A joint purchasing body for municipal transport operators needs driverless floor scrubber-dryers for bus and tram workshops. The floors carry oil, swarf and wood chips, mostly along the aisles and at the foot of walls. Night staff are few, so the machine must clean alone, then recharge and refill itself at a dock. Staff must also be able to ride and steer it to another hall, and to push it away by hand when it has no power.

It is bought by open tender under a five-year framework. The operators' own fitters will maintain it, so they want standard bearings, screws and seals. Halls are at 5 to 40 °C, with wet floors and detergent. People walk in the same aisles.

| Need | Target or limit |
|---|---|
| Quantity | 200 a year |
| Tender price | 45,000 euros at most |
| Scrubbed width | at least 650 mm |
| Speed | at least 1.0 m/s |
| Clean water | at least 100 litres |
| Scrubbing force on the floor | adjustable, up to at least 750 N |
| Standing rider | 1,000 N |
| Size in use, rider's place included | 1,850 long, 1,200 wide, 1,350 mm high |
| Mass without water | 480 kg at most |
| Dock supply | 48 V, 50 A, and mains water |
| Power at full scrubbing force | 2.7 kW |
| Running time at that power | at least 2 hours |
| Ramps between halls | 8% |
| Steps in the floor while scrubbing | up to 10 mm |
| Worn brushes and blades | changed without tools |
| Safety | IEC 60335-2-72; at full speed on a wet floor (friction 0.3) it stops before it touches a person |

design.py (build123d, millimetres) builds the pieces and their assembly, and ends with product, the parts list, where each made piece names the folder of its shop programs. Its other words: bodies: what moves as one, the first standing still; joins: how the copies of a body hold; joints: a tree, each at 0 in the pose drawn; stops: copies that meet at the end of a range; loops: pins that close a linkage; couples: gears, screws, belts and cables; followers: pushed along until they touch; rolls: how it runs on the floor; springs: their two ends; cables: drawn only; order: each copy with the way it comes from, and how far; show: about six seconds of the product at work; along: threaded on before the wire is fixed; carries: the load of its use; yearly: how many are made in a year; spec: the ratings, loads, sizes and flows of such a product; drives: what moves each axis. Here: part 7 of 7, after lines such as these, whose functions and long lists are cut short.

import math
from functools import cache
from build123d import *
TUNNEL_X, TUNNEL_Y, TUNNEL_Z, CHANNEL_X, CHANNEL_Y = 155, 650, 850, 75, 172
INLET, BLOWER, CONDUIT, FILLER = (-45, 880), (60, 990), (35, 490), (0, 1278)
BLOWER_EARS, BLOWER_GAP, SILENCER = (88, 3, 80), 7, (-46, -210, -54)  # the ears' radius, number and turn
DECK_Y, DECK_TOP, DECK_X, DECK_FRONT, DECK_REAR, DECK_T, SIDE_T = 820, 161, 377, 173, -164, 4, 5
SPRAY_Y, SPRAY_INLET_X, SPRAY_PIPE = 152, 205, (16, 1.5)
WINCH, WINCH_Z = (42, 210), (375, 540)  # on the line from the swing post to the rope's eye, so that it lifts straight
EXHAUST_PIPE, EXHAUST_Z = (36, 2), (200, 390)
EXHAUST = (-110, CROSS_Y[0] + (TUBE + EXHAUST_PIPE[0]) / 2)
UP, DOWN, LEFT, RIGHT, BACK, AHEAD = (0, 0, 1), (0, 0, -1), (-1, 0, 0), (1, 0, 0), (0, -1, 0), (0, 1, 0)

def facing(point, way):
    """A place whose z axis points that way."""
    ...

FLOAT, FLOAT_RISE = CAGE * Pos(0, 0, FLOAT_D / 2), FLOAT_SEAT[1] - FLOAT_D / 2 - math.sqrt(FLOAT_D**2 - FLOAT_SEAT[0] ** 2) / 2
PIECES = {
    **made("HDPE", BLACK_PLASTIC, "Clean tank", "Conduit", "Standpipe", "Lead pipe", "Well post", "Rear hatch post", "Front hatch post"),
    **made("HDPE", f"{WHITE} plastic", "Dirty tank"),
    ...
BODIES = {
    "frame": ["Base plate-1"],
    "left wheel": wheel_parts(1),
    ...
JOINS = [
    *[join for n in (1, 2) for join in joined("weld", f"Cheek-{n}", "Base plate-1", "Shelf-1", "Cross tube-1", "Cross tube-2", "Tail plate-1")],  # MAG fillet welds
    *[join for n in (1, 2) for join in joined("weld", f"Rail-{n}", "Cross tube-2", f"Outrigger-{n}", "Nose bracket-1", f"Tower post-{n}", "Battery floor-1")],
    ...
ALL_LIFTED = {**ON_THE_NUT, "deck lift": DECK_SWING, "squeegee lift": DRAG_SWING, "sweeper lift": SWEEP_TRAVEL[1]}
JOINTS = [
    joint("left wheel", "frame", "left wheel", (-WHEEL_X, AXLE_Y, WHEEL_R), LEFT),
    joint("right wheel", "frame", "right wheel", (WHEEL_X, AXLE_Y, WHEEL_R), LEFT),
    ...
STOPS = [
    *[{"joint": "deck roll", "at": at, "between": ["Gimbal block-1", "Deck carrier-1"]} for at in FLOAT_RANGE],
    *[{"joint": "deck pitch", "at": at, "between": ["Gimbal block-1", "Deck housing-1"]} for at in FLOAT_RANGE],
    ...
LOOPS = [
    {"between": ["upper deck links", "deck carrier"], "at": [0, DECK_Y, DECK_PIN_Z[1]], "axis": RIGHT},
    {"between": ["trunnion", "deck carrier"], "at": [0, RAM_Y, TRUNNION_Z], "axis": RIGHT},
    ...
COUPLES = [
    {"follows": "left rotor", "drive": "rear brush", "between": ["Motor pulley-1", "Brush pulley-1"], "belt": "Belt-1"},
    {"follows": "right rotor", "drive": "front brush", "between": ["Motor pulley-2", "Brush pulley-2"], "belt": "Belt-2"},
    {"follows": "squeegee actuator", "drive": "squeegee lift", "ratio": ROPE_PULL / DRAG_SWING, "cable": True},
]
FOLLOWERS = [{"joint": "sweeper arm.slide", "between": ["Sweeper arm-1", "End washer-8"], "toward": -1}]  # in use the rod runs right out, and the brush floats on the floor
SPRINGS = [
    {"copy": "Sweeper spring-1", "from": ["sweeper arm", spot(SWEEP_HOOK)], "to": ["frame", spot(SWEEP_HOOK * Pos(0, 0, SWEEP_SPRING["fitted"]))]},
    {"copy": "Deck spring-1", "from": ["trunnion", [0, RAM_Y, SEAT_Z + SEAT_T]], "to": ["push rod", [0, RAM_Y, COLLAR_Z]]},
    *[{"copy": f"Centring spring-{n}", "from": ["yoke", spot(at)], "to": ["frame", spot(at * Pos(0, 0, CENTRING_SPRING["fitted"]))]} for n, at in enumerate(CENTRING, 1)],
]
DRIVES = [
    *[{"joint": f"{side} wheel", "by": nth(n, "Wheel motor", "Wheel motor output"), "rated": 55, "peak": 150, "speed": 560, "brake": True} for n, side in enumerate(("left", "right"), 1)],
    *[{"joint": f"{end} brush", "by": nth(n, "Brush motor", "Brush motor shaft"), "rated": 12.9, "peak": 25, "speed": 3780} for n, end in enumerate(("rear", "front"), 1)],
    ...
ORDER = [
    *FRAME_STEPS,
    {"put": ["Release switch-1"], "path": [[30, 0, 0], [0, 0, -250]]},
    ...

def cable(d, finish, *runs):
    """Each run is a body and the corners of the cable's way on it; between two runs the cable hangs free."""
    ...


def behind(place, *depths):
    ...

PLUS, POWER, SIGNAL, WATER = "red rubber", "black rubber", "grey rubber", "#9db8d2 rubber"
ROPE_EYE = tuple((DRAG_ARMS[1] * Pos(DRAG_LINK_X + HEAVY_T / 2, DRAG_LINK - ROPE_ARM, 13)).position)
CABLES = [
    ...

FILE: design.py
    cable(
        EXHAUST_PIPE[0], POWER, ("upper body", *behind(Pos(*BLOWER, TUNNEL_Z) * facing(SILENCER, BACK), 0, -40), (-50, 600, 750), (-50, 270, 750), (-50, 270, 630)),
        ("frame", (*EXHAUST, EXHAUST_Z[1] + 40), (*EXHAUST, EXHAUST_Z[1])),
    ),
    # The squeegee hangs on a wire rope, which goes slack when the blade is on the floor
    cable(3, "stainless steel", ("upper drag links", ROPE_EYE, (ROPE_EYE[0] - 1, ROPE_EYE[1] + 3, ROPE_EYE[2] + 12)), ("winch rod", (*WINCH, WINCH_Z[0] - 57), (*WINCH, WINCH_Z[0] - 45))),
]

product = {
    "name": "Autonomous floor scrubber-dryer",
    "yearly": 200,
    "pieces": PIECES,
    "bodies": BODIES,
    "joins": JOINS,
    "joints": JOINTS,
    "stops": STOPS,
    "loops": LOOPS,
    "couples": COUPLES,
    "followers": FOLLOWERS,
    "springs": SPRINGS,
    "drives": DRIVES,
    "rolls": {"along": AHEAD, "wheels": [["left wheel", "Wheel-1"], ["right wheel", "Wheel-2"], ["castor wheel", "Castor wheel-1"]]},
    "cables": CABLES,
    "order": ORDER,
    "show": [
        {"move": ALL_LIFTED, "seconds": 0.8},
        {"light": True, "seconds": 0.4},
        {"move": {"deck spring": 0, "deck lift": 0, "squeegee lift": 0, "sweeper lift": 0, "rear brush": 720, "front brush": 720, "side brush": 180}, "seconds": 0.8},
        {"move": {"roll": 700, "rear brush": 4320, "front brush": 4320, "side brush": 900, "squeegee swing": 15, "steering": 90}, "seconds": 1.5, "steady": True},
        {"move": {"roll": 1400, "rear brush": 7920, "front brush": 7920, "side brush": 1620, "squeegee swing": 0, "steering": 0}, "seconds": 1.5, "steady": True},
        {"move": {**ALL_LIFTED, "footboard": 90}, "seconds": 1},
    ],
    "carries": [{"on": ["Clean tank-1"], "newtons": 1100}],  # its water
    "spec": {
        "grams": 420000,  # an estimate
        "volts": 48,
        "watts": 2700,  # scrubbing at full down force
        "loads": [{"joint": "footboard", "newtons": 1000}],  # a rider
        "flows": [
            {"of": "water", "bar": 1, "in": [SPRAY_INLET_X, DECK_Y + SPRAY_Y, DECK_TOP + 24], "out": [-330, DECK_Y + SPRAY_Y, DECK_TOP - DECK_T - SPRAY_PIPE[0] + 0.7], "bore": 1.5},
            {"of": "air", "in": [INLET[0], INLET[1] - 70, TUNNEL_Z - 45], "out": [*BLOWER, TUNNEL_Z - 15], "open": {"float": 0}, "shut": {"float": FLOAT_RISE}},
        ],
    },
}
